**Powered prosthetic hand for demonstrations**

**Who needs it and why**
- Research labs and clinics show muscle-controlled hands to students, patients and visitors. Their presenters have both hands.
- They need a right hand with four fingers and a thumb, worn on top of an intact forearm. Onlookers should see how the fingers work.

**What it must do**
- Hold 0.5 kg in a wrapping grasp, even if one finger takes the whole load.
- Press with 4 N at a straight fingertip.
- Close from open to fist within 4 s.
- Follow an object's shape without adjustment, and pinch between index finger and thumb.
- Keep its grip when power fails. The wearer's other hand must then free it in one movement, with 30 N at most.

**Size and mass**
- Wrist to fingertip: 210 mm at most. Across the knuckles: 95 mm.
- Whatever sits on the forearm, without its outside lead: 100 mm long, 85 mm wide, 65 mm above the skin.
- 650 g complete.

**What it must fit**
- A forearm 68 mm across and a wrist of 60 mm. It must also go on an arm of 80 mm.
- The labs' muscle sensors: 3.5 mm four-pole plug.
- The labs' 12 V supplies: 3.5 x 1.35 mm barrel plug.

**Power and surroundings**
- 7.4 V battery on board, good for 100 full grips in a two-hour show, and changed with hand tools.
- It must be impossible to wear the hand while it charges.
- Dry rooms only. It is not a medical device.

**Volume, cost and maker**
- 20 a year.
- A middle-priced instrument: cost matters, but less than working reliably before an audience.
- Built by a small precision workshop. There is no budget for moulds or dies, and two fitters assemble everything by hand.

# The design

**1. What one finger has to carry**

- Payload: 0.5 kg is 4.9 N. On the middle of one finger's second link it acts 45 + 14 = 59 mm from the knuckle: 0.29 N m.
- Fingertip: 4 N on the index finger, 45 + 28 + 35 = 108 mm long, asks 0.43 N m. This sizes the drive.
- Five digits with three joints each make fifteen joints, and they must adapt to the object.

**2. One cord closes a whole digit**

- A motor in every joint loses. A small gearmotor is 12 x 10 mm and reaches 32 mm back from its face; a first link offers a bore of 11.4 mm and 30.2 mm of tube. Fifteen at 12 g also weigh 180 g, against 60 g for five.
- Rigid links between the joints fix their ratio, so a finger can't wrap what it meets.
- I run one 0.6 mm polyethylene braid along the palm side of each digit. When one link meets the object, the cord goes on bending the next.
- A fist takes 18.07 + 17.66 + 8.66 = 44.4 mm of cord at the three joints.

**3. The motors ride on the forearm**

- In the palm they would put their mass further out, and they don't fit. Drive block and motors are 60.5 mm long together, while about 44 mm lie between the wrist and the forks that carry the fingers.
- On the forearm five motors lie side by side at 11 mm pitch, above the battery.
- The fingers' cords reach the knuckles through 2 mm sheaths, which end in ferrules. The thumb's cord runs bare, through an ear on its swivel.

**4. A worm that pulls and holds**

- A plain geared spool could be driven back by the load, so it would need a brake. A single-start worm of module 0.6 on a 24-tooth bronze wheel should need none. Its lead angle is atan(0.6/7.2) = 4.8°; the assumed 40% efficiency implies a friction angle of about 7°.
- Cord pull: 0.05 N m x 24 x 0.4 / 6.05 mm = 79 N at the spool. With 12% lost on the way, 70 N reach the knuckle.
- Knuckle torque: 70 N x 8.15 mm = 0.57 N m, against 0.43 N m needed.
- Speed without load: 600 rpm / 24 = 25 rpm. One turn takes in 38 mm, so 44.4 mm take 2.8 s.
- Worm thrust: 79 x 6.05 / 7.2 = 66 N, into a 684 ball bearing in the drive block's front wall.
- The motor gives this torque at 1 A for the seconds of a grip; then the worm holds.

**5. Opening, and letting go without power**

- A second cord for opening would have to pay out exactly what the first takes in, whichever joint moves. Extension springs over the joints' backs avoid that. They hold an estimated 18 to 22 N mm on a straight joint, against 14 to 16 N mm of a digit's weight.
- Five separate clutches would be slow to work. Instead all five wheels turn on one eccentric axle. A lever swings it 105° and drops the wheels 1.4 mm; the teeth mesh 1.2 mm deep, so they come free.
- The axle rests 5° past centre, and the lever springs over a small cone in the cover, which must keep it up.

**6. Fingers of tube, wire and discs**

- First and end links are 6061 tubes on milled knuckles. At 5 N on the index tip a first tube sees about 7 MPa at its groove roots, and 3 MPa more from the cord. Even tripled at the eye's hole, that is 30 MPa against a fatigue strength of about 95 MPa, so a 0.8 mm wall is ample.
- Middle links are 12 mm square brass tube, because steel wires can be soldered to it. Their 1.6 mm wire eyes carry the 3 mm hinge pins and leave the joints in view.
- Flanged acetal bushes run on stainless pins. When a digit is straight, heels on the knuckles meet tabs on the middle links, and stops on the fork or the thumb's swivel.

**7. A thumb set by hand**

- A sixth motor for swinging the thumb would add 11 mm to a 74 mm wide unit and use up the whole limit.
- The thumb turns through 90° on a shoulder screw. Disc springs and a phenolic washer hold it, set to slip at 1 N m: grip and cord ask an estimated 0.75 N m, and its wire eyes bear 1.6 N m.

**8. Palm and forearm shell**

- Four milled forks stand on a 2.66 mm aluminium back plate. Each has two dowels, one in a slot that takes up the scatter of their distance.
- A printed PA12 palm closes the plate into a box and rises toward the wrist. Three rubber pads give it grip.
- The cuff carries drive, battery and charger. Its charging socket faces the arm, so the hand must come off to charge.
- The cover keeps dust off the gears. Its side folds are styling.

**9. Making twenty a year**

- Milled 6061: knuckles, forks, thumb swivel and post, drive block. These hold the bores and stops that must line up.
- Milled from other stock: the middle links, from sawn square brass tube, and the acetal guards round the spools.
- Turned: tubes, bushes, pins, studs, ferrules, worms, spools and axle. The wheels are hobbed; worms and axle are finished by grinding.
- Laser-cut: back plate, motor plate, rubber and foam. The plates' fitting holes are finished afterwards.
- Printed PA12: palm, cuff, cover, lever and thumb plug. Curved shells need no mould this way.
- Bent C45 wire: links and eyes, spring-tempered and copper-plated.
- Bought: gearmotors with encoders, bearings, two-cell 1 Ah pack, charger, switch, sockets, screws and clips.

**10. Leads**

- Each motor has one six-core lead to a socket on the board above it. No wire crosses a finger joint.
- A screen on the cuff keeps slack leads off the encoders. The rocker switch breaks the supply and is the stop.

**Order of assembly**

1. Build the digits: bond the knuckles in their tubes, solder the wire links, then fit pins, clips and the outer joints' springs.
2. Dowel and screw the forks to the back plate. Build the thumb on its post. Hook in the springs at the digits' bases.
3. Bond the ferrules into the drive block and screw on the palm.
4. Fit the motor plate with motors and worms. Add the wheels from below, then the axle with its lever already bonded on, and the board.
5. Thread the sheaths, then screw on the back plate and thumb post.
6. Tie the cords with the lever down and the hand open.
7. Screw on the cuff, then the cover. Add liner and straps.

**Service**

- Four screws free the cover. The battery then peels off its hook-and-loop tape and slides out sideways, below the motors.
- The digits are bonded, so a damaged tube means a new link.

**Check against the brief**

- 0.5 kg on one finger: met by calculation for the drive, 0.29 of 0.57 N m. At 30% worm efficiency 0.43 N m would still be left. The wire eyes' bending stress at full cord pull is still to be worked out.
- 4 N at a fingertip: about 5 N calculated for the index; to be tested, as it rests on the assumed worm efficiency. Below about 32% it would miss, and the spools must become smaller.
- Closing in 4 s: 2.8 s at the motors' no-load speed; to be tested under load.
- Following shapes, and the pinch: to be tested.
- Grip without power: to be tested. The worm's 4.8° lies below the friction angle of 7°, but that angle rests on the assumed efficiency. If it creeps, the worm needs a smaller lead angle.
- Release within 30 N: one swing of the lever, about 22 N estimated; to be tested.
- Hand: met, a right hand, 189 of 210 mm long and about 84 of 95 mm across the knuckles.
- Forearm unit: met, 89 of 100 mm long over the sensor socket's neck, 74 of 85 mm wide over the lever's knob and 55 of 65 mm above the skin over the switch.
- 650 g: estimated at 520 g; to be weighed.
- Forearm, wrist and arm of 80 mm: met. The liner fits the 68 mm forearm, and the front strap the 60 mm wrist. The straps lap by 100 mm, and 12 mm more diameter uses at most 38 mm.
- Plugs, 7.4 V, battery change with hand tools, and no charging while worn: met. The sockets are 3.5 mm four-pole and 3.5 x 1.35 mm; the arm covers the latter.
- 100 grips in two hours: roughly 100 x 28 A s (five motors at 1 A, 2.8 s each way) = 0.78 Ah, plus 0.12 Ah for the electronics, from 1 Ah. The margin is thin; to be tested, also with an aged pack. If that falls short, a larger one is needed.
- Working of the fingers in view: met. Nothing covers the joints.
- Dry rooms: met. Nothing is sealed.
- Cost: not costed; parts and hours for twenty must be priced before release.

**Trade-offs and open points**

- The wheels' teeth are not throated and must bed in. Their life is untested and stays open, as does the cords': an endurance run must come before the first delivery.
- While they grip, turning wheels drag the axle toward release. The cone must hold the lever and still let go within 30 N, so its height has to be settled by measurement on a prototype.
- In a fist the springs' small closed loops are loaded to an estimated half of the wire's strength. The loops and the springs' initial tension need checking; loops that tire call for softer springs.
- The cord's arm at a finger's end joint fades past 70°. That keeps the tip from rolling in and pushing the object out, but costs force there.

design.py (build123d, millimetres) builds the pieces and their assembly, and ends with product, the parts list, where each made piece names the folder of its shop programs. Its other words: bodies: what moves as one, the first standing still; joins: how the copies of a body hold; joints: a tree, each at 0 in the pose drawn; stops: copies that meet at the end of a range; couples: gears, screws, belts and cables; followers: pushed along until they touch; springs: their two ends; cables: drawn only; order: each copy with the way it comes from, and how far; show: about six seconds of the product at work; stands: false if it is held, hung or bolted down; mounted: what a wall, door or bench holds; limbs: a latch, tab or flap that bends as part of its piece; yearly: how many are made in a year; spec: the ratings, loads, sizes and flows of such a product; drives: what moves each axis; tools: tool points with their payload. Part 1 of 3:

FILE: design.py
import math
from functools import cache

from build123d import *


# Digits. Along a link X points to the tip, Y is the hinge pin and Z the palm side.
PIN_D, PIN_PLAY, PIN_HEAD_D, PIN_HEAD_H, PIN_TAIL = 3, 0.05, 4.2, 0.8, 0.9
CLIP_GROOVE, CLIP_D, CLIP_T = 1.9, 4.5, 0.5  # DIN 6799
WIRE, EYE_Y, EYE_WRAP, EYE_HOLE, EYE_HOLE_DEEP = 1.6, 6.4, 290, 1.65, 8
EYE_R = (PIN_D + WIRE) / 2
PIN_GRIP = 2 * EYE_Y + WIRE + 2 * PIN_PLAY
DISC_D, DISC_T, DISC_LAND, DISC_DISH, DISC_EDGE = 12.5, 1.9, 7.6, 0.3, 0.4
BUSH_D, BUSH_L, BUSH_PRESS, BUSH_BORE = 5, 3.4, 0.08, 3.1  # the press closes the bore to 3.02
JOINT_GAP, STOP_X, STOP_W, STOP_Z, STOP_T = 6.8, 3.8, 8.4, 5.2, 1.1  # from the pin to the next link's end, and to its two stop tabs
EYE_TAIL = JOINT_GAP + EYE_HOLE_DEEP
TONGUE_W, TONGUE_H, NOSE_R, ROOT_R = 7.2, 9.2, 4.6, 1.7
SADDLE_R, SADDLE_W, SADDLE_ARC, SADDLE_RUN = 4.4, 4.8, (180, 235), 3.6  # the round groove in which the spring lies once a joint is bent past 50 degrees
RELIEF_X, RELIEF_Z = 11.7, 8.7  # the end and the middle of the spring's way through a fork or the swivel
HORN_X, HORN_W, HORN_R, HOOK_HOLE = 3, 1.2, 1.3, 1.2
COLLAR_D, COLLAR_X, TUBE_X = 13, 6.6, 7.4
SPIGOT_D, SPIGOT_PLAY, SPIGOT_END, SHORT_SPIGOT_END, SPIGOT_BORE, SPIGOT_FLOOR = 11.4, 0.04, 16, 13, 8.5, 7.6
LEAD_IN = 0.3
FIRST, FIRST_D, LAPS, LAP_PITCH, LAP_W, LAP_DEEP = 45, 13, 7, 3.8, 1.2, 0.15
END_D, INDEX_END_D, END_TAPER, END_RIDGE, END_STEP, INDEX_COLLAR_D, INDEX_COLLAR_L = 14.4, 13.4, 0.6, 9, 1.5, 14.6, 3
TIP_RIM_D, TIP_RIM_H, TIP_PLUG_L, TIP_PLUG_BORE, TIP_PAD_D, PAD_T, PRESS = 14, 1.3, 3, 9, 13.5, 1.5, 0.06
THUMB_D, THUMB_SLANT, WRAP_T, WRAP_GAP, WRAP_SLANT, WRAP_R, END_WRAP_L = 14, 40, 1, 5.4, 15, 2, 20
LINK_W, LINK_WALL, LINK_R = 12, 0.8, 0.8
GUIDE_X, GUIDE_D, GUIDE_HOLE, GUIDE_RISE, SHORT_GUIDE = 13, 3, 3.1, 1.9, 7
LONG_GUIDE = FIRST - 2 * GUIDE_X + 5
BELL_R, BELL_ARC = 1.5, 60  # every mouth that the tendon bends over is rounded, as far as it bends there in a fist
LUG_D, LUG_H, LUG_EDGE, LUG_SHANK, LUG_SHANK_L, LUG_PRESS, LUG_HOLE = 4.6, 4.2, 0.6, 2.5, 3.2, 0.02, 2.6
STUD_D, STUD_NECK_H, STUD_H = 3.6, 0.8, 1.5  # the tendon is tied round its neck
STUD_X = 4.4  # a finger's stud is close to the pin: its arm of 6 fades from 70 degrees on, so that the tip doesn't roll in and push the work out
SPRING_Z, SPRING_D, SPRING_LOOP = 9.8, 3.6, 1.6
POST_NECK, POST_NECK_W, POST_END = 1.4, 1.1, 1
ANCHOR_D, ANCHOR_SHANK, ANCHOR_IN, ANCHOR_OUT = 2.5, 2, 2.4, 3
# The springs set the order in which a finger closes: the knuckle at 2.3 N in the tendon, the middle joint from 2.6 N, the end joint from 3.1 N.
# Straight, they hold 19, 21 and 18 N mm, and 22 at the thumb's base; a finger weighs 14 N mm on its knuckle, the thumb 16.
# They end in small closed loops, which no post's head passes; in a fist these bear half of the wire's strength.
SPRING_SIZES = {  # wire, coils, initial tension in N, and the length inside the loops: free, and as drawn
    "Knuckle spring": (0.4, 37, 0.9, 19, 27.5),  # works from 23.4 to 35.2
    "Long spring": (0.45, 27, 1.5, 16.4, 24.5),  # 17.7 to 29.2
    "Short spring": (0.4, 27, 1, 15, 24),  # 17.7 to 29.2
    "Little spring": (0.4, 22, 1.1, 13, 22.5),  # 14.7 to 26.2
}
TENDON_D, SHEATH_D, SHEATH_SEAT, TENDON_HOLE = 0.6, 2, 2.1, 1.2
FERRULE_D, FERRULE_L, FERRULE_HEAD = 4, 4.5, 5  # the sheath stands in the whole length of the head

# Each digit: the lengths of its middle and end link, and how far its three joints are bent.
LINKS = {"index": (28, 35), "middle": (28, 31), "ring": (28, 31), "little": (25, 31), "thumb": (31, 33)}
BENDS = {"index": (20, 25, 50), "middle": (16, 25, 22), "ring": (7, 40, 35), "little": (6, 38, 48), "thumb": (41, 28, 28)}
FLEXION, THUMB_FLEXION = 90, 70
LINK_POST_X = {**{d: middle / 2 for d, (middle, end) in LINKS.items()}, "little": LINKS["ring"][0] / 2}  # all middle joints take the same spring
DIGITS = list(LINKS)
FINGERS = DIGITS[:4]

# Hand: origin at the wrist, X to the fingertips, Y to the little finger, Z out of the palm.
KNUCKLE_PITCH, FINGER_LEAN = 22, 15
KNUCKLE_X = {"index": 77, "middle": 85, "ring": 85, "little": 82}
SPLAY = {"index": -3, "middle": 5, "ring": 3, "little": 1}
FORK_L, FORK_W, FORK_Z0, FORK_Z1, FORK_FLOOR, FORK_WALL, FORK_R = 26, 17.4, -6.5, 12, 3, 1.2, 2.5
FORK_MOUTH, FORK_STOP_Z, FORK_TENDON_Z, FORK_BORE = 12, 5.8, 7.9, 9  # the closed finger stops on the ledge in front of the tendon's mouth
CRADLE_W, CRADLE_TOP, CRADLE_R = 11.6, 0.5, 1.3  # cheeks that carry the wire eyes' tails up to the discs
FORK_SCREWS, FORK_DOWELS, ANCHOR_X = (-22.5, -29), [(-20.5, 4), (-30, -4)], -20
LOCATOR_D, LOCATOR_L, LOCATOR_FIT, LOCATOR_PILOT = 2, 5, 0.02, 1.8  # ISO 2338 m6 dowels, tight in one piece (H7) and sliding in the other
LOCATOR_TRAVEL = 0.3  # the second dowel of each pair stands in a slot that points at the first, and takes up the scatter of their distance
PLATE_T, RIB_W, RIB_END, PLATE_R = 2.66, 13, 17.3, 1.5
PLATE_OUTLINE = [(6, -11), (27, -11), (30, -22.5), (44, -22.5), (44, -36.5), (52, -37), (57, -11), (58, 11), (56, 37), (44, 36), (30, 31), (6, 31)]
PLATE_WINDOW = (17, 10, 14, 18)  # x, y, length, width
PLATE_SCREWS = [(x, y) for x in (11, 27) for y in (-5, 25)]  # M3 on 16 x 30
PILLARS = [(46, -17.5), (46, 20.5)]  # two more, close behind the forks, make a box of plate and palm
PALM_WALL, PALM_FLANGE, PALM_FLOOR, PALM_SEAT_X, PALM_FLOOR_END, PALM_OPEN_X = 1.5, 2.5, 2.2, 5, 29.5, 43
PALM_ROOT = (-32, 32, 8, 49, 9)  # y0, y1, z0, z1 and corner radius on the drive block's face
PALM_LIP = 1  # the flange's edge toward the thumb, where the shell runs out flat
PALM_ROWS = [(12, -25, 32, -16, 34, 10), (32, -19, 34, -17, 35, 10), (45, -26, 39, -18, 32, 9), (56, -39, 42, -18, 26, 8), (66, -41, 43, -18, 22, 7)]  # one smooth shell
RAMP_X, RAMP_Z, RAMP_ANGLE = 65, 14, 30
THUMB_WINDOW = (0.5, -15)  # the palm is open toward the thumb from this x and y on
PALM_PADS = {  # corners on the ramp: down its slope, and across
    "Index pad": [(-1, -35), (-1, -9), (-10, 1), (-19, -9), (-15, -24)],
    "Heel pad": [(-18, -19.5), (-21.5, -8), (-17, 0), (-33, 20), (-36, 6), (-28, -13)],
    "Little pad": [(-1, 12), (-1, 36), (-9, 36), (-15, 28), (-12, 16)],
}
PAD_R, PORE_D, PORE_PITCH = 1.5, 1.1, 3.2
PALM_ROLL, ROLL_D, ROLL_H = [(-4, -36), (-18, -26)], 7, 2.5
INSERT_BOSS, INSERT_L, INSERT_ROOM = 7.6, 4, 2
BULKHEAD_X, BULKHEAD_T, SHEATH_WAY = PLATE_SCREWS[-1][0], 2, 7  # takes the grip from the back plate's front screws into the shell
SHEATH_WAYS = {"index": (-18, 8.5), "middle": (-9, 7), "ring": (8, 8), "little": (25, 8.5)}  # y and z at the bulkhead; the index passes beside it
BULKHEAD_WINDOW, SILL_Z = (8, 23, 36, 12), 17  # y, z, width, height; the top of the sill that carries the lower wrist screws

# Thumb swivel: X is its axle, Z points to the thumb's base pin.
SWIVEL_AT, SWIVEL_TILT, SWIVEL_OUT, SWIVEL_RANGE, THUMB_TWIST, THUMB_RISE = (25, -31, -7), 20, 35, 90, 45, 15
SWIVEL_R, SWIVEL_X0, SWIVEL_X1, SWIVEL_BORE, SWIVEL_CORNER, ANCHOR_Z = 8, -7, 5, 5.03, 8.5, 1
SWIVEL_TOP = THUMB_RISE - JOINT_GAP
EAR_Y, EAR_R = 10, 2.8  # the bare tendon runs through the ear along the axle, and has 6 to spare for the swing
EAR_Z = SWIVEL_TOP - EAR_R
STOP_PIN_R, DOWEL_D, DOWEL_L, DOWEL_PRESS, SLOT_W, SLOT_DEEP = 5.2, 2.5, 10, 0.02, 2.9, 2
POST_T, POST_ARM, POST_TOP, POST_FOOT_Y, POST_SCREWS = 8.2, 21, 3, 8.5, [(35, -19), (35, -13)]  # the foot's shoulder lies against the back plate's edge
SHOULDER_D, SHOULDER_L, SHOULDER_THREAD, SHOULDER_HEAD_D, SHOULDER_HEAD_H, SHOULDER_SEAT = 5, 16, 8, 9, 4, 3
SHOULDER_PILOT, REAMER_ROOM = 4.8, 0.6
DISC_SPRINGS, DISC_SPRING_T, DISC_SPRING_DISH, DISC_SPRING_SQUEEZE = 2, 0.5, 0.25, 0.14  # nested; 500 N, set by the screw and locked by its nut
WASHER_T, WASHER_PLAY = 0.8, 0.2  # slips at 1 N m: grip and tendon ask 0.75, and the open thumb's wire eyes bear 1.6
POST_X = SWIVEL_X1 + WASHER_T
SHOULDER_END = SWIVEL_X0 - DISC_SPRINGS * DISC_SPRING_T - DISC_SPRING_DISH + DISC_SPRING_SQUEEZE + SHOULDER_L

# Forearm mount: origin on the drive block's front face, X to the hand, Z away from the arm.
MOUNT_ROLL, WRIST_AT, WRIST_ROLL, WRIST_BEND = 36, (13, 7, 18), 10, 15
ARM_R, ARM_Z, WRIST_R, LINER_T, LINER_ARC = 34, -30, 30, 3, 80
COVER_L, COVER_W, COVER_WALL, COVER_R, COVER_Z0, COVER_EDGE = 86, 68, 1.4, 9, 2, 3
COVER_TOPS = [(-COVER_L, 54), (-45, 54), (-26, 50), (0, 50)]
FOLDS = [(-65, 27, 19, 3, 6), (-57, 26, 20, 4, -8), (-48, 25, 19, 3, 4), (-38, 26, 18, 4, 9), (-30, 25, 17, 2.5, 3)]
FOLD_H = 1.6
COVER_SCREWS, COVER_SCREW_Z = (-69, -43), 5.5
CUFF_TOP, CUFF_PLAY, CUFF_EDGE_Y, CUFF_WALL = 9, 0.3, 25, 2
CUFF_POCKETS, CUFF_POCKET_Y = [(-77.5, 10), (-56, 19), (-33, 13), (-11, 18)], (13, 30.5)  # middle and length
SCREEN_W, SCREEN_H, SCREEN_T = 58, 24, 1.4  # keeps the slack leads behind it off the encoders
STRAP_T, STRAP_TAIL = 1.5, 36  # the lap is 100 long, so that 35 are left on an arm of 93
STRAPS = {"Rear strap": (-78, 10, ARM_R), "Front strap": (-13, 20, WRIST_R)}  # middle, width, the arm's radius
SWITCH_AT, JACK_AT = (-65.2, 12), (-23, 27)
CHARGE_AT, CHARGE_WELL, CHARGE_BOSS = (-77, 0), 10.8, 13.6  # the socket faces the arm: the hand can't be worn while it charges
CHARGER_Y, CHARGER_L, CHARGER_W, CHARGER_T = -17, 18, 11, 3

# Drive: five gearmotors side by side, each with a worm over a wheel and spool
UNIT_PITCH, UNIT_Y0, WHEEL_X, WHEEL_Z = 11, -25, -15.2, 19
UNITS = ["thumb", "index", "middle", "ring", "little"]
MODULE, TEETH, PRESSURE, BACKLASH, WORM_D = 0.6, 24, 20, 0.08, 7.2
LEAD = math.pi * MODULE
LEAD_ANGLE = math.degrees(math.atan(MODULE / WORM_D))
WORM_Z = WHEEL_Z + (WORM_D + MODULE * TEETH) / 2
WORM_THREAD, WORM_NECK_D, WORM_RELIEF, WORM_HUB_D, WORM_HUB_L, WORM_BORE, WORM_BORE_DEEP = (-3.5, 4), 5.4, 2.3, 8, 4.2, 3.02, 7.2
WORM_END = WORM_THREAD[0] - WORM_RELIEF - WORM_HUB_L
WHEEL_W, WHEEL_HUB_D, WHEEL_L, AXLE_D, AXLE_PLAY, HUB_PRESS = 4, 7, 9.4, 5, 0.05, 0.04
SPOOL_D, SPOOL_FLANGE_D, SPOOL_FLANGE_T, SPOOL_GROOVE, SPOOL_BOSS_D, SPOOL_KNOT_R, SPOOL_KNOT_HOLE = 11.5, 14.5, 0.8, 2, 9.5, 6.2, 0.8
SPOOL_Y, TENDON_R = UNIT_PITCH / 2, (SPOOL_D + TENDON_D) / 2
GUARD_D, GUARD_BORE, GUARD_Y, GUARD_FLOOR, GUARD_EYE = 16.8, 14.8, (4, 8.95), 1.5, 1.6  # closer to the flanges than a slack tendon is thick; its floor is the wheels' thrust washer
GUARD_NOSE, GUARD_STEP = 9, (7, 6.4)  # the nose lies against the block; the step, along and above the axle, clears the next worm
# Release: the wheels' axle is an eccentric. Its lever drops all five wheels 1.4 out of the worms, with 22 N at full grip, and the springs open the hand.
THROW, PAST_CENTRE, RELEASE_SWING = 1.2, 5, 105  # it rests on its stop, past centre
DETENT_R, DETENT_ARC, DETENT_D, DETENT_TOP_D = 23, 14.5, 4.4, 1  # a cone that the lever springs over keeps it there against the wheels' drag
PIVOT_D, PIVOT_L, DRUM_D, TENON_W, CLIP_WAY, WAVE_ROOM = 2.5, 2.6, 8, 4, 6.4, 0.7  # a wave washer keeps the lever where it is put
LEVER_R, LEVER_T, LEVER_GAP, LEVER_HUB_D, KNOB_D, KNOB_H, MAGNET_D, MAGNET_H = 20, 1.6, 0.2, 12, 8, 6, 6, 3
BEARING_D, BEARING_OD, BEARING_W, BEARING_RELIEF, BEARING_PLAY, JOURNAL_PRESS = 4, 9, 4, 7, 0.01, 0.006  # 684, tight on the worm and sliding in the block
BLOCK_L, BLOCK_W, BLOCK_FRONT, BLOCK_TOP, BLOCK_LEDGE, BLOCK_LEDGE_Y, BLOCK_R = 27, 64, 6, 42, 6, 21.5, 3
WHEEL_ROOM = (UNIT_Y0 - WHEEL_W / 2 - 0.1, UNIT_Y0 - WHEEL_W / 2 + 5 * UNIT_PITCH)
WORM_ROOM, WORM_ROOM_H = UNIT_Y0 - 4.9, 11.4
BLOCK_POCKETS, BLOCK_POCKET_W, BLOCK_POCKET_DEEP = [(-24, 25, 19.8), (-11, 7, 38.2)], 5.6, 4.5  # in the front face: y from and to, and z
CHEEK_Y = (-30, 30)
PALM_SCREWS, WRIST_SEAT_D, WRIST_SEAT_DEEP = [(-20, 13.2), (20, 13.2), (-18, 37.5), (14, 37.5)], 6.2, 1.8
CUFF_SCREWS, CHEEK_SCREW_X, MOTOR_PLATE_SCREWS, MOTOR_DOWEL_Z, M2_DEEP, M3_DEEP = (-9, 9), -23, (21, 38), 17.2, 5, 5
OUTLET_Z = 25  # where the tendons leave the block
MOTOR_W, MOTOR_H, MOTOR_GEARS, MOTOR_CAN, MOTOR_BACK = 12, 10, 9, 15, 32  # N20
MOTOR_SHAFT, MOTOR_FLAT, MOTOR_SHAFT_L, MOTOR_BOSS, MOTOR_BOSS_H, MOTOR_SCREWS = 3, 2.5, 10, 4, 0.8, 9
MOTOR_PLATE_T, MOTOR_PLATE_Z, MOTOR_PLATE_NOTCH = 1.52, (14.7, 40.5), (52, 22.5, 37)  # between its four lugs: their gap, and its lower and upper edge
MOTOR_X = -BLOCK_L - MOTOR_PLATE_T
BOARD_X, BOARD_W, BOARD_T, BOARD_R, BOARD_SCREWS = (-52, -4), 57, 1.2, 1, [(x, y) for x in (-23.5, -9) for y in (-24.5, 24.5)]
SOCKET_Y = {d: (k - 2) * UNIT_PITCH for k, d in enumerate(UNITS)}  # sockets on the board's rear edge: each motor's lies over it
POWER_Y, POWER_PITCH, SWITCHED_Y, SWITCHED_PITCH, SENSOR_Y = -11, 5, -23.4, 2, 23
BATTERY_X, BATTERY_L, BATTERY_W, BATTERY_T = -50, 52, 34, 11
MOTOR_RPM, MOTOR_RATED, MOTOR_PEAK = 600, 0.045, 0.05  # N m at 0.9 and 1 A, for the seconds that a grip takes; then the worm holds
WORM_EFFICIENCY = 0.4  # steel on bronze, packed with PTFE grease, as the axle is
TENDON_EFFICIENCY = 0.88  # up to the knuckle: at 1 A, 70 N there and 5 N at a straight fingertip; the bends of a fist leave 50 N at the last link

LOW = (Align.CENTER, Align.CENTER, Align.MIN)
HIGH = (Align.CENTER, Align.CENTER, Align.MAX)
ACROSS, ALONG = (90, 0, 0), (0, 90, 0)


def sin(a):
    return math.sin(math.radians(a))


def cos(a):
    return math.cos(math.radians(a))


def tan(a):
    return math.tan(math.radians(a))


def polar(r, a):
    return r * cos(a), r * sin(a)


def leaned(y, z):
    """A point across a finger, as it lies in its upright fork."""
    return y * cos(FINGER_LEAN) + z * sin(FINGER_LEAN), z * cos(FINGER_LEAN) - y * sin(FINGER_LEAN)


def turned(outside, bore=0):
    """A body of revolution about Z from its outside, (radius, z) from end to end, and its bore."""
    ends = [(bore / 2, z) for r, z in (outside[-1], outside[0]) if r != bore / 2]
    with BuildPart() as body:
        with BuildSketch(Plane.XZ):
            Polygon(*outside, *ends, align=None)
        revolve(axis=Axis.Z)
    return body.part


def ring(bore, outside, z0, z1):
    return turned([(outside / 2, z0), (outside / 2, z1)], bore)


def fold(length, width):
    """A fold of the wrapping, along X, by its half length and half width."""
    with BuildPart() as body:
        with BuildSketch():
            with BuildLine():
                ThreePointArc((-length, 0), (0, width), (length, 0))
                Line((-length, 0), (length, 0))
            make_face()
        revolve(axis=Axis.X)
    return body.part


# Frames
MOUNT = Pos(0, 0, ARM_R + STRAP_T - ARM_Z * cos(MOUNT_ROLL)) * Rot(0, 0, -90) * Rot(-MOUNT_ROLL, 0, 0)
WRIST = Pos(*WRIST_AT) * Rot(-WRIST_ROLL, 0, 0) * Rot(0, 0, -WRIST_BEND)
HAND = MOUNT * WRIST
RAMP = Pos(RAMP_X, 0, RAMP_Z) * Rot(0, RAMP_ANGLE, 0)
AXLE = Pos(*SWIVEL_AT) * Rot(0, -SWIVEL_TILT, 0)
SWIVEL = HAND * AXLE * Rot(SWIVEL_OUT, 0, 0)
THUMB_BASE = Rot(0, 0, THUMB_TWIST) * Pos(0, 0, THUMB_RISE) * Rot(0, -90, 0) * Rot(180, 0, 0)
FORKS = {f: Pos(KNUCKLE_X[f], (k - 1.5) * KNUCKLE_PITCH, 0) * Rot(0, 0, SPLAY[f]) for k, f in enumerate(FINGERS)}
BASE = {**{f: HAND * FORKS[f] * Rot(-FINGER_LEAN, 0, 0) for f in FINGERS}, "thumb": SWIVEL * THUMB_BASE}
LINK1 = {d: BASE[d] * Rot(0, -BENDS[d][0], 0) for d in DIGITS}
LINK2 = {d: LINK1[d] * Pos(FIRST, 0, 0) * Rot(0, -BENDS[d][1], 0) for d in DIGITS}
LINK3 = {d: LINK2[d] * Pos(LINKS[d][0], 0, 0) * Rot(0, -BENDS[d][2], 0) for d in DIGITS}
UNIT_Y = {d: UNIT_Y0 + k * UNIT_PITCH for k, d in enumerate(UNITS)}
PIVOT_X, PIVOT_Z = WHEEL_X - THROW * sin(PAST_CENTRE), WHEEL_Z - THROW * cos(PAST_CENTRE)
PIVOT = Location((PIVOT_X, 0, PIVOT_Z), (-90, 0, 180))  # on the mount: X to the elbow, Y up, Z along the axle to the lever
LEVER = PIVOT * Rot(0, 0, RELEASE_SWING / 2)


# Digits
@cache
def tongue_outline(horn=False):
    """The knuckle's tongue from the side: a nose round the pin, a stop face, and a horn for the spring."""
    half, heel = TONGUE_H / 2, (-STOP_X, -STOP_Z - STOP_T)
    with BuildSketch() as outline:
        with BuildLine():
            top = Line((COLLAR_X, half), (0, half))
            nose = ThreePointArc(top @ 1, (-NOSE_R, 0), (-STOP_X, -math.sqrt(NOSE_R**2 - STOP_X**2)))
            stop = Polyline(nose @ 1, heel, (-STOP_X / 2, heel[1]), (STOP_T - STOP_X / 2, -half))
            if horn:
                front = FilletPolyline(stop @ 1, (HORN_X - HORN_R, -half), (HORN_X - HORN_R, -SPRING_Z), radius=HORN_R)
                lug = RadiusArc(front @ 1, (HORN_X + HORN_R, -SPRING_Z), -HORN_R)
                Polyline(lug @ 1, (COLLAR_X, heel[1]), top @ 0)
            else:
                Polyline(stop @ 1, (COLLAR_X, -half), top @ 0)
        make_face()
    return outline.sketch


def saddle_way():
    """The middle of the spring's groove: round the pin, and on toward the horn."""
    with BuildLine(Plane.XZ) as line:
        turn = CenterArc((0, 0), SADDLE_R + SADDLE_W / 2, SADDLE_ARC[0], SADDLE_ARC[1] - SADDLE_ARC[0])
        Line(turn @ 0, turn @ 0 - (turn % 0) * SADDLE_RUN)
        Line(turn @ 1, turn @ 1 + (turn % 1) * SADDLE_RUN)
    return line.line


def make_knuckle(end=SPIGOT_END, hole_x=GUIDE_X):
    with BuildPart() as knuckle:
        for horn, width in ((False, TONGUE_W), (True, HORN_W)):
            with BuildSketch(Plane.XZ):
                add(tongue_outline(horn))
            extrude(amount=width / 2, both=True)
        groove = Wire(saddle_way().edges())
        with BuildSketch(Plane(groove @ 0, x_dir=(0, 1, 0), z_dir=groove % 0)):
            Circle(SADDLE_W / 2)
        sweep(path=groove, mode=Mode.SUBTRACT)
        with BuildSketch(Plane.YZ.offset(COLLAR_X)):
            Circle(COLLAR_D / 2)
        extrude(amount=TUBE_X - COLLAR_X)
        with BuildSketch(Plane.YZ.offset(TUBE_X)):
            Circle((SPIGOT_D - SPIGOT_PLAY) / 2)
        extrude(amount=end - TUBE_X)
        chamfer(knuckle.faces().sort_by(Axis.X)[-1].edges(), LEAD_IN)
        with Locations(Location((end, 0, 0), ALONG)):
            Hole(SPIGOT_BORE / 2, end - SPIGOT_FLOOR)
        with Locations((hole_x, 0, 0)):
            Cylinder(LUG_SHANK / 2, COLLAR_D, align=LOW, mode=Mode.SUBTRACT)
        Cylinder(BUSH_D / 2, TONGUE_W, rotation=ACROSS, mode=Mode.SUBTRACT)
        chamfer(knuckle.edges().filter_by(GeomType.CIRCLE).filter_by(lambda e: abs(e.radius - BUSH_D / 2) < 0.01), LEAD_IN)
        with Locations((HORN_X, 0, -SPRING_Z)):
            Cylinder(HOOK_HOLE / 2, TONGUE_W, rotation=ACROSS, mode=Mode.SUBTRACT)
    return knuckle.part


def make_end_knuckle():
    return make_knuckle(SHORT_SPIGOT_END, STUD_X)


def bush_profile():
    hub, rim = (BUSH_D + BUSH_PRESS) / 2, DISC_D / 2
    return [(hub - LEAD_IN, -BUSH_L), (hub, LEAD_IN - BUSH_L), (hub, 0), (rim - LEAD_IN, 0), (rim, LEAD_IN), (rim, DISC_T - DISC_DISH - DISC_EDGE), (rim - DISC_EDGE, DISC_T - DISC_DISH), (DISC_LAND / 2, DISC_T)]


def make_knuckle_bush():
    return turned(bush_profile(), BUSH_BORE)


CLIP_END = PIN_GRIP + CLIP_T + PIN_PLAY


def pin_profile():
    shank, head, end = (PIN_D - PIN_PLAY) / 2, PIN_HEAD_D / 2, CLIP_END + PIN_TAIL
    return [(shank - LEAD_IN, end), (shank, end - LEAD_IN), (shank, 0), (head, 0), (head, LEAD_IN - PIN_HEAD_H), (head - LEAD_IN, -PIN_HEAD_H)]


def make_hinge_pin():
    with BuildPart() as pin:
        add(turned(pin_profile()))
        add(ring(CLIP_GROOVE, PIN_HEAD_D, PIN_GRIP, CLIP_END), mode=Mode.SUBTRACT)
    return pin.part


def make_clip():
    with BuildPart() as clip:
        with BuildSketch():
            Circle(CLIP_D / 2)
            Circle(CLIP_GROOVE / 2, mode=Mode.SUBTRACT)
            Rectangle(CLIP_D, 0.9 * CLIP_GROOVE, align=(Align.MIN, Align.CENTER), mode=Mode.SUBTRACT)
        extrude(amount=CLIP_T)
    return clip.part


def make_wire_eye():
    with BuildPart() as eye:
        with BuildLine() as path:
            tail = Line((-EYE_TAIL, -EYE_R), (0, -EYE_R))
            JernArc(tail @ 1, (1, 0), EYE_R, EYE_WRAP)
        with BuildSketch(Plane(tail @ 0, z_dir=(1, 0, 0))):
            Circle(WIRE / 2)
        sweep(path=path.wire())
    return eye.part


def make_wire_link(length=LINKS["index"][0]):
    with BuildPart() as link:
        with BuildLine() as path:
            first = CenterArc((0, 0), EYE_R, 270 - EYE_WRAP, EYE_WRAP)
            bar = Line(first @ 1, (length, -EYE_R))
            JernArc(bar @ 1, (1, 0), EYE_R, EYE_WRAP)
        with BuildSketch(Plane(first @ 0, z_dir=first % 0)):
            Circle(WIRE / 2)
        sweep(path=path.wire())
    return link.part


def make_little_wire_link():
    return make_wire_link(LINKS["little"][0])


def make_thumb_wire_link():
    return make_wire_link(LINKS["thumb"][0])


def make_middle_link(digit="index"):
    length = LINKS[digit][0]
    with BuildPart() as link:
        with BuildSketch(Plane.YZ.offset(STOP_X)):
            RectangleRounded(LINK_W, LINK_W, LINK_R)
            Rectangle(LINK_W - 2 * LINK_WALL, LINK_W - 2 * LINK_WALL, mode=Mode.SUBTRACT)
        extrude(amount=length - 2 * STOP_X)
        with BuildSketch(Plane.YZ):  # both ends are cut back, all but the stop tabs on the back wall
            Rectangle(2 * LINK_W, 2 * LINK_W)
            with Locations((0, -LINK_W / 2)):
                Rectangle(STOP_W, 2 * LINK_WALL, mode=Mode.SUBTRACT)
        end = extrude(amount=JOINT_GAP, mode=Mode.SUBTRACT)
        mirror(end, Plane.YZ.offset(length / 2), mode=Mode.SUBTRACT)
        with Locations(*[(length / 2, side * EYE_Y, -EYE_R) for side in (-1, 1)]):
            Cylinder(WIRE / 2, length, rotation=ALONG, mode=Mode.SUBTRACT)  # grooves that locate the wire links
        with BuildSketch():  # notches for the spring, between the tabs, and for the tendon
            with Locations((0, 0), (length, 0)):
                SlotCenterToCenter(2 * JOINT_GAP, SADDLE_W)
        extrude(amount=LINK_W, both=True, mode=Mode.SUBTRACT)
        with Locations((LINK_POST_X[digit], 0, 0)):
            Hole(LUG_SHANK / 2)
    return link.part


def make_little_middle_link():
    return make_middle_link("little")


def make_thumb_middle_link():
    return make_middle_link("thumb")


def eye_profile(length=LUG_SHANK_L):
    """A shank that is pressed in, under a round head."""
    shank, head = (LUG_SHANK + LUG_PRESS) / 2, LUG_D / 2
    return [(shank - LEAD_IN, -length), (shank, LEAD_IN - length), (shank, 0), (head, 0), (head, LUG_H - LUG_EDGE), (head - LUG_EDGE, LUG_H)]


def make_tendon_eye(profile=eye_profile()):
    with BuildPart() as eye:
        add(turned(profile))
        with Locations((0, 0, GUIDE_RISE)):
            Cylinder(GUIDE_HOLE / 2, 2 * LUG_D, rotation=ALONG, mode=Mode.SUBTRACT)
    return eye.part


def stud_profile():
    head = STUD_D / 2
    return [*eye_profile()[:2], (eye_profile()[1][0], STUD_NECK_H), (head, STUD_NECK_H), (head, STUD_H - LEAD_IN), (head - LEAD_IN, STUD_H)]


def make_tendon_stud():
    with BuildPart() as stud:
        add(turned(stud_profile()))
        add(ring(POST_NECK, STUD_D, 0, STUD_NECK_H), mode=Mode.SUBTRACT)
    return stud.part


POST_NECK_Z = -LINK_W / 2 - SPRING_Z


def link_post_profile():
    """The tendon's eye on a longer shank, which passes through the link and carries both springs."""
    tip, end = (LUG_SHANK - 2 * PIN_PLAY) / 2, POST_NECK_Z - POST_NECK_W / 2 - POST_END
    seat = eye_profile(LINK_W + 2 * LEAD_IN)
    return [(tip - LEAD_IN, end), (tip, end + LEAD_IN), (tip, seat[0][1]), *seat[1:]]


def make_link_post():
    with BuildPart() as post:
        add(make_tendon_eye(link_post_profile()))
        add(ring(POST_NECK, LUG_D, POST_NECK_Z - POST_NECK_W / 2, POST_NECK_Z + POST_NECK_W / 2), mode=Mode.SUBTRACT)
    return post.part


def anchor_profile():
    shank, head, top = (ANCHOR_SHANK + LUG_PRESS) / 2, ANCHOR_D / 2, ANCHOR_OUT + STUD_NECK_H / 2 + POST_END
    return [(shank - LEAD_IN, -ANCHOR_IN), (shank, LEAD_IN - ANCHOR_IN), (shank, 0), (head, 0), (head, top - LEAD_IN), (head - LEAD_IN, top)]


def make_spring_anchor():
    with BuildPart() as anchor:
        add(turned(anchor_profile()))
        add(ring(POST_NECK, LUG_D, ANCHOR_OUT - STUD_NECK_H / 2, ANCHOR_OUT + STUD_NECK_H / 2), mode=Mode.SUBTRACT)
    return anchor.part


@cache
def bell_mouth():
    """What is taken from the end of a tendon's hole, which runs down from z = 0."""
    with BuildPart() as mouth:
        with BuildSketch(Plane.XZ):
            with BuildLine():
                lip = JernArc((TENDON_HOLE / 2, -BELL_R * sin(BELL_ARC)), (0, 1), BELL_R, -BELL_ARC)
                Polyline(lip @ 1, (0, 0), (0, (lip @ 0).Y), lip @ 0)
            make_face()
        revolve(axis=Axis.Z)
    return mouth.part


def make_long_guide(length=LONG_GUIDE):
    with BuildPart() as guide:
        Cylinder(GUIDE_D / 2, length)
        Hole(TENDON_HOLE / 2)
        with Locations((0, 0, length / 2), Location((0, 0, -length / 2), (180, 0, 0))):
            add(bell_mouth(), mode=Mode.SUBTRACT)
    return guide.part


def make_short_guide():
    return make_long_guide(SHORT_GUIDE)


def ferrule_profile():
    shank, head = GUIDE_D / 2, FERRULE_D / 2
    return [(shank, 0), (shank, -FERRULE_L), (head, -FERRULE_L), (head, -FERRULE_L - FERRULE_HEAD)]


def make_ferrule():
    with BuildPart() as ferrule:
        add(turned(ferrule_profile(), TENDON_HOLE))
        add(bell_mouth(), mode=Mode.SUBTRACT)
        with Locations(Location((0, 0, -FERRULE_L - FERRULE_HEAD), (180, 0, 0))):
            CounterSinkHole(SHEATH_SEAT / 2, SHEATH_SEAT / 2 + LEAD_IN, FERRULE_HEAD, 90)
    return ferrule.part


def first_tube_profile():
    r, laps = FIRST_D / 2, [FIRST / 2 + (k - LAPS // 2) * LAP_PITCH for k in range(LAPS)]
    return [(r, TUBE_X), *[p for z in laps for p in ((r, z - LAP_W / 2), (r - LAP_DEEP, z), (r, z + LAP_W / 2))], (r, FIRST - TUBE_X)]


def make_first_tube():
    with BuildPart() as tube:
        add(turned(first_tube_profile(), SPIGOT_D))
        with Locations((0, 0, GUIDE_X), (0, 0, FIRST - GUIDE_X)):
            Cylinder(LUG_HOLE / 2, FIRST_D, rotation=(0, -90, 0), align=LOW, mode=Mode.SUBTRACT)
    return tube.part


def end_tube_profile(length, d, collar=0):
    r, tip, end, root = d / 2, (d - END_TAPER) / 2, length - PAD_T - TIP_RIM_H, max(d, collar) / 2
    ridge, band = end - END_RIDGE, [(root, TUBE_X + INDEX_COLLAR_L), (r, TUBE_X + INDEX_COLLAR_L + root - r)] if collar else []
    return [(root - LEAD_IN, TUBE_X), (root, TUBE_X + LEAD_IN), *band, (r, SPIGOT_END), (tip, ridge - END_STEP), (r, ridge), (tip, ridge + END_STEP), (tip, end)]


def make_end_tube(length=LINKS["middle"][1], d=END_D, collar=0):
    return turned(end_tube_profile(length, d, collar), SPIGOT_D)


def make_index_end_tube():
    return make_end_tube(LINKS["index"][1], INDEX_END_D, INDEX_COLLAR_D)


THUMB_CUT = Pos(0, 0, LINKS["thumb"][1] - (PAD_T + TIP_RIM_H) / cos(THUMB_SLANT)) * Rot(0, -THUMB_SLANT, 0)


def make_thumb_end_tube():
    with BuildPart() as tube:
        with BuildSketch(Plane.XY.offset(TUBE_X)):
            Circle(THUMB_D / 2)
            Circle(SPIGOT_D / 2, mode=Mode.SUBTRACT)
        extrude(amount=LINKS["thumb"][1])
        split(bisect_by=Plane(THUMB_CUT), keep=Keep.BOTTOM)
        with Locations((0, 0, GUIDE_X)):
            Cylinder(LUG_HOLE / 2, END_D, rotation=(0, -90, 0), align=LOW, mode=Mode.SUBTRACT)
    return tube.part


def tip_plug_profile():
    rim, plug = TIP_RIM_D / 2, (SPIGOT_D + PRESS) / 2
    return [(plug - LEAD_IN, -TIP_PLUG_L), (plug, LEAD_IN - TIP_PLUG_L), (plug, 0), (rim, 0), (rim, TIP_RIM_H - LEAD_IN), (rim - LEAD_IN, TIP_RIM_H)]


def make_tip_plug():
    with BuildPart() as plug:
        add(turned(tip_plug_profile()))
        Cylinder(TIP_PLUG_BORE / 2, TIP_PLUG_L, align=HIGH, mode=Mode.SUBTRACT)
    return plug.part


def make_thumb_plug():
    with BuildPart() as plug:
        with BuildSketch(Plane(THUMB_CUT)):
            Ellipse(THUMB_D / 2 / cos(THUMB_SLANT), THUMB_D / 2)
        extrude(amount=TIP_RIM_H)
        with BuildSketch(Plane(THUMB_CUT)):
            Ellipse((SPIGOT_D - LEAD_IN) / 2 / cos(THUMB_SLANT), (SPIGOT_D - LEAD_IN) / 2)
        extrude(amount=TIP_PLUG_L + 1, dir=(0, 0, -1))
    return plug.part


def make_tip_pad():
    with BuildPart() as pad:
        Cylinder(TIP_PAD_D / 2, PAD_T, align=LOW)
    return pad.part


def make_thumb_pad():
    with BuildPart() as pad:
        with BuildSketch():
            SlotOverall(round(THUMB_D / cos(THUMB_SLANT)) - 1, THUMB_D - 1)
        extrude(amount=PAD_T)
    return pad.part


MIDDLE_WRAP_L, MIDDLE_WRAP_W = LINKS["thumb"][0] - 2 * JOINT_GAP - 1, 2 * EYE_Y + WIRE

MIDDLE_WRAP_PORES = [(i * PORE_PITCH / 2, j * PORE_PITCH * sin(60)) for j in (-1, 0, 1) for i in range(-4, 5) if (i + j) % 2 == 0]


def make_middle_wrap():
    with BuildPart() as wrap:
        with BuildSketch(Plane.YZ):
            RectangleRounded(MIDDLE_WRAP_W + 2 * WRAP_T, LINK_W + 2 * WRAP_T, WRAP_R + WRAP_T)
            RectangleRounded(MIDDLE_WRAP_W, LINK_W, WRAP_R, mode=Mode.SUBTRACT)
            with Locations((0, LINK_W / 2)):
                Rectangle(WRAP_GAP, 4 * WRAP_T, mode=Mode.SUBTRACT)
        extrude(amount=MIDDLE_WRAP_L / 2, both=True)
        Hole(LUG_SHANK / 2 + LEAD_IN)
        with GridLocations(MIDDLE_WRAP_L, 0, 2, 1):
            Hole(SADDLE_W / 2)  # notches for the springs
        with Locations(*[Location((x, 0, z), ACROSS) for x, z in MIDDLE_WRAP_PORES]):
            Hole(PORE_D / 2)
    return wrap.part


END_WRAP_GAP, END_WRAP_STEP = 36, 21  # degrees left open for the tendon's stud, and from one row of pores to the next
END_WRAP_PORES = [(j * END_WRAP_STEP, TUBE_X + (i + 1) * PORE_PITCH / 2 + 0.5) for j in range(-7, 8) for i in range(10) if (i + j) % 2 == 0]  # degrees from the back, and along the link


def make_end_wrap():
    with BuildPart() as wrap:
        with BuildSketch(Plane.XY.offset(TUBE_X)):
            Circle(THUMB_D / 2 + WRAP_T)
            Circle(THUMB_D / 2, mode=Mode.SUBTRACT)
            Polygon((0, 0), polar(THUMB_D, 180 - END_WRAP_GAP / 2), polar(THUMB_D, 180 + END_WRAP_GAP / 2), align=None, mode=Mode.SUBTRACT)
        extrude(amount=2 * END_WRAP_L)
        split(bisect_by=Plane(Pos(0, 0, TUBE_X + END_WRAP_L) * Rot(0, -WRAP_SLANT, 0)), keep=Keep.BOTTOM)
        with Locations(*[Rot(0, 0, a) * Location((0, 0, z), ALONG) for a, z in END_WRAP_PORES]):
            Cylinder(PORE_D / 2, THUMB_D, align=LOW, mode=Mode.SUBTRACT)
    return wrap.part


def make_knuckle_spring(name="Knuckle spring"):
    wire, coils, tension, free, fitted = SPRING_SIZES[name]
    with BuildPart() as spring:
        with BuildSketch():
            Circle(SPRING_D / 2)
            Circle(SPRING_D / 2 - wire, mode=Mode.SUBTRACT)
        extrude(amount=fitted)
    return spring.part


def make_short_spring():
    return make_knuckle_spring("Short spring")


def make_long_spring():
    return make_knuckle_spring("Long spring")


def make_little_spring():
    return make_knuckle_spring("Little spring")


# Palm
@cache
def fork_hollows():
    """The fork's hollows from above, behind and in front of the wall that holds the ferrule."""
    hollows = []
    for x, side in ((-FORK_MOUTH - FERRULE_L, Align.MAX), (-FORK_MOUTH, Align.MIN)):
        with BuildSketch() as hollow:
            with Locations((x, 0)):
                RectangleRounded(FORK_L, FORK_W - 2 * FORK_WALL, FORK_R, align=(side, Align.CENTER))
        hollows.append(hollow.sketch)
    return hollows


@cache
def cradle_room():
    """What the fork's front leaves free for the knuckle, across the leaning finger."""
    with BuildSketch() as room:
        with Locations((0, -STOP_Z)):
            RectangleRounded(CRADLE_W, FORK_W, CRADLE_R, align=(Align.CENTER, Align.MIN))
        with Locations((0, CRADLE_TOP)):
            RectangleRounded(2 * FORK_W, FORK_W, FORK_R, align=(Align.CENTER, Align.MIN))
    return room.sketch


FORK_FACE = Plane(Rot(-FINGER_LEAN, 0, 0) * Plane.YZ.offset(-JOINT_GAP).location)
FORK_EYES = [(-STOP_X, *leaned(side * EYE_Y, -EYE_R)) for side in (-1, 1)]
FORK_FERRULE, FORK_RELIEF = (-FORK_MOUTH, *leaned(0, FORK_TENDON_Z)), (-STOP_X, *leaned(0, -RELIEF_Z))
ANCHOR_Y = (FORK_Z0 - PLATE_T - ANCHOR_OUT) * tan(FINGER_LEAN)


def locator_slot(dowels):
    """The slot for the second of two dowels, along the line between them."""
    (x0, y0), (x1, y1) = dowels
    with BuildSketch() as slot:
        with Locations((x1, y1)):
            SlotCenterToCenter(LOCATOR_TRAVEL, LOCATOR_D + LOCATOR_FIT, rotation=math.degrees(math.atan2(y1 - y0, x1 - x0)))
    return slot.sketch


def make_knuckle_fork():
    with BuildPart() as fork:
        with Locations((-STOP_X, 0, FORK_Z0)):
            Box(FORK_L + JOINT_GAP - STOP_X, FORK_W, FORK_Z1 - FORK_Z0, align=(Align.MAX, Align.CENTER, Align.MIN))
        for hollow, floor in zip(fork_hollows(), (FORK_Z0 + FORK_FLOOR, FORK_STOP_Z)):
            with BuildSketch(Plane.XY.offset(floor)):
                add(hollow)
            extrude(amount=FORK_Z1 - floor, mode=Mode.SUBTRACT)
        with BuildSketch(FORK_FACE):
            add(cradle_room())
            Rectangle(SADDLE_W, 2 * RELIEF_Z)  # the spring passes between the two stops
        extrude(amount=JOINT_GAP, mode=Mode.SUBTRACT)
        with Locations(Location(FORK_RELIEF, ALONG)):
            Hole(SADDLE_W / 2, RELIEF_X - STOP_X)
        with Locations(*[Location(at, ALONG) for at in FORK_EYES]):
            CounterSinkHole(EYE_HOLE / 2, EYE_HOLE / 2 + LEAD_IN, EYE_TAIL - STOP_X, 90)  # the tails stand on the floor
        with Locations(Location(FORK_FERRULE, ALONG)):
            Hole(GUIDE_HOLE / 2, FERRULE_L)
        with Locations(Location((-JOINT_GAP, 0, 0), ALONG)):
            Hole(FORK_BORE / 2, FORK_MOUTH + FERRULE_L - JOINT_GAP - FORK_WALL)
        with Locations(*[(x, 0, FORK_Z0) for x in FORK_SCREWS]):
            Hole(1, FORK_FLOOR)  # M2
        with Locations(Location((*FORK_DOWELS[0], FORK_Z0), (180, 0, 0))):
            CounterSinkHole((LOCATOR_D + LOCATOR_FIT) / 2, LOCATOR_D / 2 + LEAD_IN, FORK_FLOOR, 90)
        with BuildSketch(Plane.XY.offset(FORK_Z0)):
            add(locator_slot(FORK_DOWELS))
        extrude(amount=FORK_FLOOR, mode=Mode.SUBTRACT)
        chamfer(fork.edges(Select.LAST).group_by(Axis.Z)[0], LEAD_IN)
    return fork.part


@cache
def plate_outline():
    x, y, length, width = PLATE_WINDOW
    with BuildSketch() as outline:
        Polygon(*PLATE_OUTLINE, align=None)
        with Locations(*[FORKS[f] * Pos(-(RIB_END + JOINT_GAP + FORK_L) / 2, 0) for f in FINGERS]):
            Rectangle(JOINT_GAP + FORK_L - RIB_END, RIB_W)
        fillet([v for v in outline.vertices() if v.X < PLATE_OUTLINE[3][0] - 1 or v.X > PLATE_OUTLINE[7][0] + 1], PLATE_R)
        with Locations((x, y)):
            RectangleRounded(length, width, 2 * PLATE_R, mode=Mode.SUBTRACT)
    return outline.sketch


def under_forks(*places):
    return [tuple((FORKS[f] * Pos(*at)).position)[:2] for f in FINGERS for at in places]


PLATE_HOLES = {2.4: under_forks(*[(x, 0) for x in FORK_SCREWS]), 3.4: PLATE_SCREWS + PILLARS, 2.9: POST_SCREWS}
PLATE_FITS = {LOCATOR_D: under_forks(*FORK_DOWELS, (ANCHOR_X, ANCHOR_Y))}


def make_back_plate(holes=PLATE_HOLES | PLATE_FITS):
    with BuildPart() as plate:
        with BuildSketch():
            add(plate_outline())
            for d, places in holes.items():
                with Locations(*places):
                    Circle(d / 2, mode=Mode.SUBTRACT)
        extrude(amount=PLATE_T)
    return plate.part


BLOCK_FACE = WRIST.inverse()


@cache
def palm_body(wall):
    """The palm's outside, or with a wall the room in it: a loft from the drive block's face, cut by the ramp."""
    sections = [(Plane(BLOCK_FACE * Plane.YZ.location), *PALM_ROOT), *[(Plane.YZ.offset(x), *row) for x, *row in PALM_ROWS]]
    with BuildPart() as body:
        for plane, y0, y1, z0, z1, r in sections:
            with BuildSketch(plane):
                with Locations(((y0 + y1) / 2, (z0 + z1) / 2)):
                    RectangleRounded(y1 - y0 - 2.4 * wall, z1 - z0 - 2 * wall, r - wall)
        loft()
        split(bisect_by=Plane(RAMP).offset(-wall), keep=Keep.BOTTOM)
    return body.part


def make_palm():
    far = 200
    with BuildPart() as room:
        add(palm_body(PALM_WALL))
        split(bisect_by=Plane(BLOCK_FACE * Plane.YZ.location).offset(PALM_FLANGE), keep=Keep.TOP)
        with Locations(((PALM_SEAT_X + PALM_FLOOR_END - PALM_WALL) / 2, 0, FORK_Z0 + PALM_FLOOR)):
            Box(PALM_FLOOR_END - PALM_SEAT_X + PALM_WALL, far, far, align=HIGH, mode=Mode.SUBTRACT)  # floor on the back plate
        with Locations((BULKHEAD_X, 0, 0)):
            Box(BULKHEAD_T, far, far, mode=Mode.SUBTRACT)
        with Locations(BLOCK_FACE * Pos(0, 0, SILL_Z)):
            Box(2 * (INSERT_L + INSERT_ROOM), far, far, align=HIGH, mode=Mode.SUBTRACT)
    with BuildPart() as palm:
        add(palm_body(0))
        add(room.part, mode=Mode.SUBTRACT)
        with Locations((PALM_SEAT_X + far / 2, 0, FORK_Z0), (PALM_OPEN_X + far / 2, 0, FORK_Z1), (THUMB_WINDOW[0] + far / 2, THUMB_WINDOW[1] - far / 2, FORK_Z1)):
            Box(far, far, far, align=HIGH, mode=Mode.SUBTRACT)  # seat of the back plate, room for the forks, window for the thumb
        split(bisect_by=Plane.YZ.offset(RAMP_X), keep=Keep.BOTTOM)
        y0, y1, z0, z1, r = PALM_ROOT
        with BuildSketch(Plane(BLOCK_FACE * Plane.YZ.location)):
            with Locations((y0 + r, (z0 + z1) / 2)):
                SlotOverall(z1 - z0, 2 * r, rotation=90)
        extrude(amount=PALM_LIP)
        with BuildPart():
            with Locations(*[(x, y, FORK_Z0) for x, y in PILLARS]):
                Cylinder(INSERT_BOSS / 2, far, align=LOW)
            add(palm_body(PALM_WALL / 2), mode=Mode.INTERSECT)
        with Locations(*[(x, y, FORK_Z0) for x, y in PLATE_SCREWS + PILLARS]):
            Cylinder(INSERT_BOSS / 2, INSERT_L + INSERT_ROOM, align=LOW)
            Cylinder(2, INSERT_L + INSERT_ROOM, align=LOW, mode=Mode.SUBTRACT)
        with Locations(*[BLOCK_FACE * Location((0, y, z), ALONG) for y, z in PALM_SCREWS]):
            Cylinder(INSERT_BOSS / 2, INSERT_L + INSERT_ROOM, align=LOW)
            Cylinder(2, INSERT_L + INSERT_ROOM, align=LOW, mode=Mode.SUBTRACT)
        with BuildSketch(Plane.YZ.offset(BULKHEAD_X)):
            with Locations(*[SHEATH_WAYS[f] for f in FINGERS[1:]]):
                Circle(SHEATH_WAY / 2)
            with Locations(BULKHEAD_WINDOW[:2]):
                SlotOverall(*BULKHEAD_WINDOW[2:])
        extrude(amount=BULKHEAD_T, both=True, mode=Mode.SUBTRACT)
        with BuildSketch(Plane(BLOCK_FACE * Plane.YZ.location)):  # window for the tendons' ferrules
            with Locations((UNIT_Y["middle"] + SPOOL_Y, OUTLET_Z)):
                SlotCenterToCenter(4 * UNIT_PITCH, 2 * FERRULE_D)
        extrude(amount=PALM_FLANGE + 0.1, mode=Mode.SUBTRACT)
        x, y, length, width = PLATE_WINDOW
        with Locations((x, y, FORK_Z0)):
            Box(length, width, 3 * PALM_FLOOR, mode=Mode.SUBTRACT)
        a, b = map(Vector, PALM_ROLL)
        with BuildPart():
            with Locations(RAMP * Plane((a + b) / 2, x_dir=b - a, z_dir=(0, 0, 1)).location * Pos(0, 0, ROLL_H - ROLL_D / 2)):
                add(fold((b - a).length / 2 + ROLL_H, ROLL_D / 2))
            split(bisect_by=Plane(RAMP).offset(-PALM_WALL / 2))
    return palm.part


def pad_outline(name):
    with BuildSketch() as outline:
        Polygon(*PALM_PADS[name], align=None)
        fillet(outline.vertices(), PAD_R)
    return outline.sketch


def pores(outline, edge=PORE_D):
    """A staggered pattern of pores that keeps clear of an outline's edge."""
    box, face = outline.bounding_box(), outline.face()
    rows, columns = range(int(box.size.Y / (PORE_PITCH * sin(60))) + 1), range(int(box.size.X / PORE_PITCH) + 1)
    grid = [Vector(box.min.X + (i + j % 2 / 2) * PORE_PITCH + edge, box.min.Y + j * PORE_PITCH * sin(60) + 2 * edge) for j in rows for i in columns]
    return [(p.X, p.Y) for p in grid if face.is_inside(p) and face.outer_wire().distance_to(p) > edge + PORE_D / 2]

def make_index_pad(name="Index pad"):
    outline = pad_outline(name)
    with BuildPart() as pad:
        extrude(outline, amount=PAD_T, dir=(0, 0, 1))
        with Locations(*pores(outline)):
            Hole(PORE_D / 2)
    return pad.part


def make_heel_pad():
    return make_index_pad("Heel pad")


def make_little_pad():
    return make_index_pad("Little pad")


# Thumb swivel
THUMB_TAILS = [tuple((Rot(0, 0, THUMB_TWIST) * Pos(side * EYE_R, side * EYE_Y)).position)[:2] for side in (-1, 1)]
SLOT_PLAY = math.degrees((SLOT_W - DOWEL_D) / 2 / STOP_PIN_R)
SLOT_FROM, SLOT_ARC = 90 - SWIVEL_OUT - SLOT_PLAY, 2 * SLOT_PLAY - SWIVEL_RANGE
SWIVEL_RELIEF = (*polar(-RELIEF_Z, THUMB_TWIST), THUMB_RISE - STOP_X)
ANCHOR = Rot(0, 0, THUMB_TWIST) * Location((-SWIVEL_CORNER, 0, ANCHOR_Z), (0, -90, 0))


def swivel_outline(top=SWIVEL_TOP):
    with BuildSketch() as outline:
        with BuildLine():
            belly = RadiusArc((-SWIVEL_R, 0), (SWIVEL_R, 0), -SWIVEL_R)
            under = FilletPolyline(belly @ 1, (SWIVEL_R, EAR_Z - EAR_R), (EAR_Y, EAR_Z - EAR_R), radius=ROOT_R)
            ear = RadiusArc((EAR_Y, EAR_Z - EAR_R), (EAR_Y + EAR_R, EAR_Z), -EAR_R)
            Polyline(ear @ 1, (EAR_Y + EAR_R, top), (-SWIVEL_R, top), belly @ 0)
        make_face()
    return outline.sketch


def swivel_stop():
    """The ridge that the knuckle's heel meets, before the spring's way parts it."""
    with BuildSketch() as ridge:
        with Locations(polar(-STOP_Z - STOP_T, THUMB_TWIST)):
            Rectangle(2 * STOP_T, STOP_W, rotation=THUMB_TWIST)
    return ridge.sketch


def stop_pin_way():
    return Wire(Edge.make_circle(STOP_PIN_R, start_angle=SLOT_FROM + SLOT_ARC, end_angle=SLOT_FROM))


def make_thumb_swivel():
    with BuildPart() as swivel:
        with BuildSketch(Plane.YZ.offset(SWIVEL_X0)):
            add(swivel_outline())
            Circle(SWIVEL_BORE / 2, mode=Mode.SUBTRACT)
        extrude(amount=SWIVEL_X1 - SWIVEL_X0)
        with BuildSketch(Plane.XY.offset(SWIVEL_TOP)):
            add(swivel_stop())
            Rectangle(2 * RELIEF_Z, SADDLE_W, rotation=THUMB_TWIST, mode=Mode.SUBTRACT)
            Rectangle(-2 * SWIVEL_X0, 2 * SWIVEL_R, mode=Mode.INTERSECT)
        extrude(amount=JOINT_GAP - STOP_X)
        split(bisect_by=Plane(ANCHOR), keep=Keep.BOTTOM)  # the corner makes way for the spring
        with Locations(SWIVEL_RELIEF):
            Hole(SADDLE_W / 2, RELIEF_X - STOP_X)
        with Locations(ANCHOR):
            Hole(ANCHOR_SHANK / 2, ANCHOR_IN)
            Hole(LOCATOR_PILOT / 2, ANCHOR_IN + REAMER_ROOM)
        with Locations(*[(x, y, SWIVEL_TOP) for x, y in THUMB_TAILS]):
            CounterSinkHole(EYE_HOLE / 2, EYE_HOLE / 2 + LEAD_IN, EYE_HOLE_DEEP, 90)
        with Locations(Location((0, EAR_Y, EAR_Z), ALONG)):
            Hole(TENDON_HOLE / 2)
        fillet(swivel.edges(Select.LAST).filter_by(GeomType.CIRCLE), BELL_R)
        with BuildSketch(Plane.YZ.offset(SWIVEL_X1)):
            SlotArc(stop_pin_way(), SLOT_W)
        extrude(amount=-SLOT_DEEP, mode=Mode.SUBTRACT)
    return swivel.part


def post_outline():
    with BuildSketch() as outline:
        Circle(SWIVEL_R)
        with Locations((0, POST_TOP)):
            Rectangle(POST_ARM, POST_TOP + SWIVEL_R, align=(Align.MIN, Align.MAX))
        fillet(outline.vertices().filter_by(lambda v: abs(v.Y - POST_TOP) < 0.01), ROOT_R)
    return outline.sketch


def make_thumb_post():
    with BuildPart() as post:
        with BuildSketch(Plane.YZ.offset(POST_X)):
            add(post_outline())
        extrude(amount=POST_T)
        with Locations(AXLE.inverse() * Pos(POST_SCREWS[0][0], SWIVEL_AT[1] + POST_FOOT_Y + POST_ARM / 2, FORK_Z0)):
            Box(POST_ARM, POST_ARM, POST_ARM, align=HIGH, mode=Mode.SUBTRACT)  # the foot lies flat on the back plate
        with Locations(*[AXLE.inverse() * Pos(x, y, FORK_Z0) for x, y in POST_SCREWS]):
            Hole(1.25, POST_ARM)  # M2.5
        with Locations(Location((POST_X, 0, 0), ALONG)):
            Hole(2)  # M4
            Hole(SHOULDER_PILOT / 2, SHOULDER_SEAT + REAMER_ROOM)
            Hole(SWIVEL_BORE / 2, SHOULDER_SEAT)  # guides the shoulder, which doesn't bottom
        with Locations(Location((POST_X, 0, STOP_PIN_R), ALONG)):
            Hole((DOWEL_D - DOWEL_PRESS) / 2)
    return post.part


WASHER_HOLE = DOWEL_D + WASHER_PLAY / 2  # the stop pin keeps it from turning


def make_friction_washer():
    with BuildPart() as washer:
        add(ring(SHOULDER_D + WASHER_PLAY, 2 * SWIVEL_R, 0, WASHER_T))
        with Locations((-STOP_PIN_R, 0, 0)):
            Hole(WASHER_HOLE / 2)
    return washer.part


# Drive
WAVE_Y, LEVER_Y = WHEEL_ROOM[0] - PIVOT_L, BLOCK_W / 2 + LEVER_GAP


def block_room():
    """The drive block's hollow from behind: the wheels' bay, open below, the worms' bay, and the opening under the board."""
    (y0, y1), ledge = WHEEL_ROOM, BLOCK_TOP - BLOCK_LEDGE
    with BuildSketch() as room:
        with Locations((y1, ledge)):
            RectangleRounded(y1 - y0, ledge, BLOCK_R, align=(Align.MAX, Align.MAX))
            RectangleRounded(y1 - WORM_ROOM, WORM_ROOM_H, BLOCK_R, align=(Align.MAX, Align.MAX))
        with Locations((0, BLOCK_TOP)):
            RectangleRounded(2 * BLOCK_LEDGE_Y, 4 * BLOCK_LEDGE, BLOCK_R)
    return room.sketch
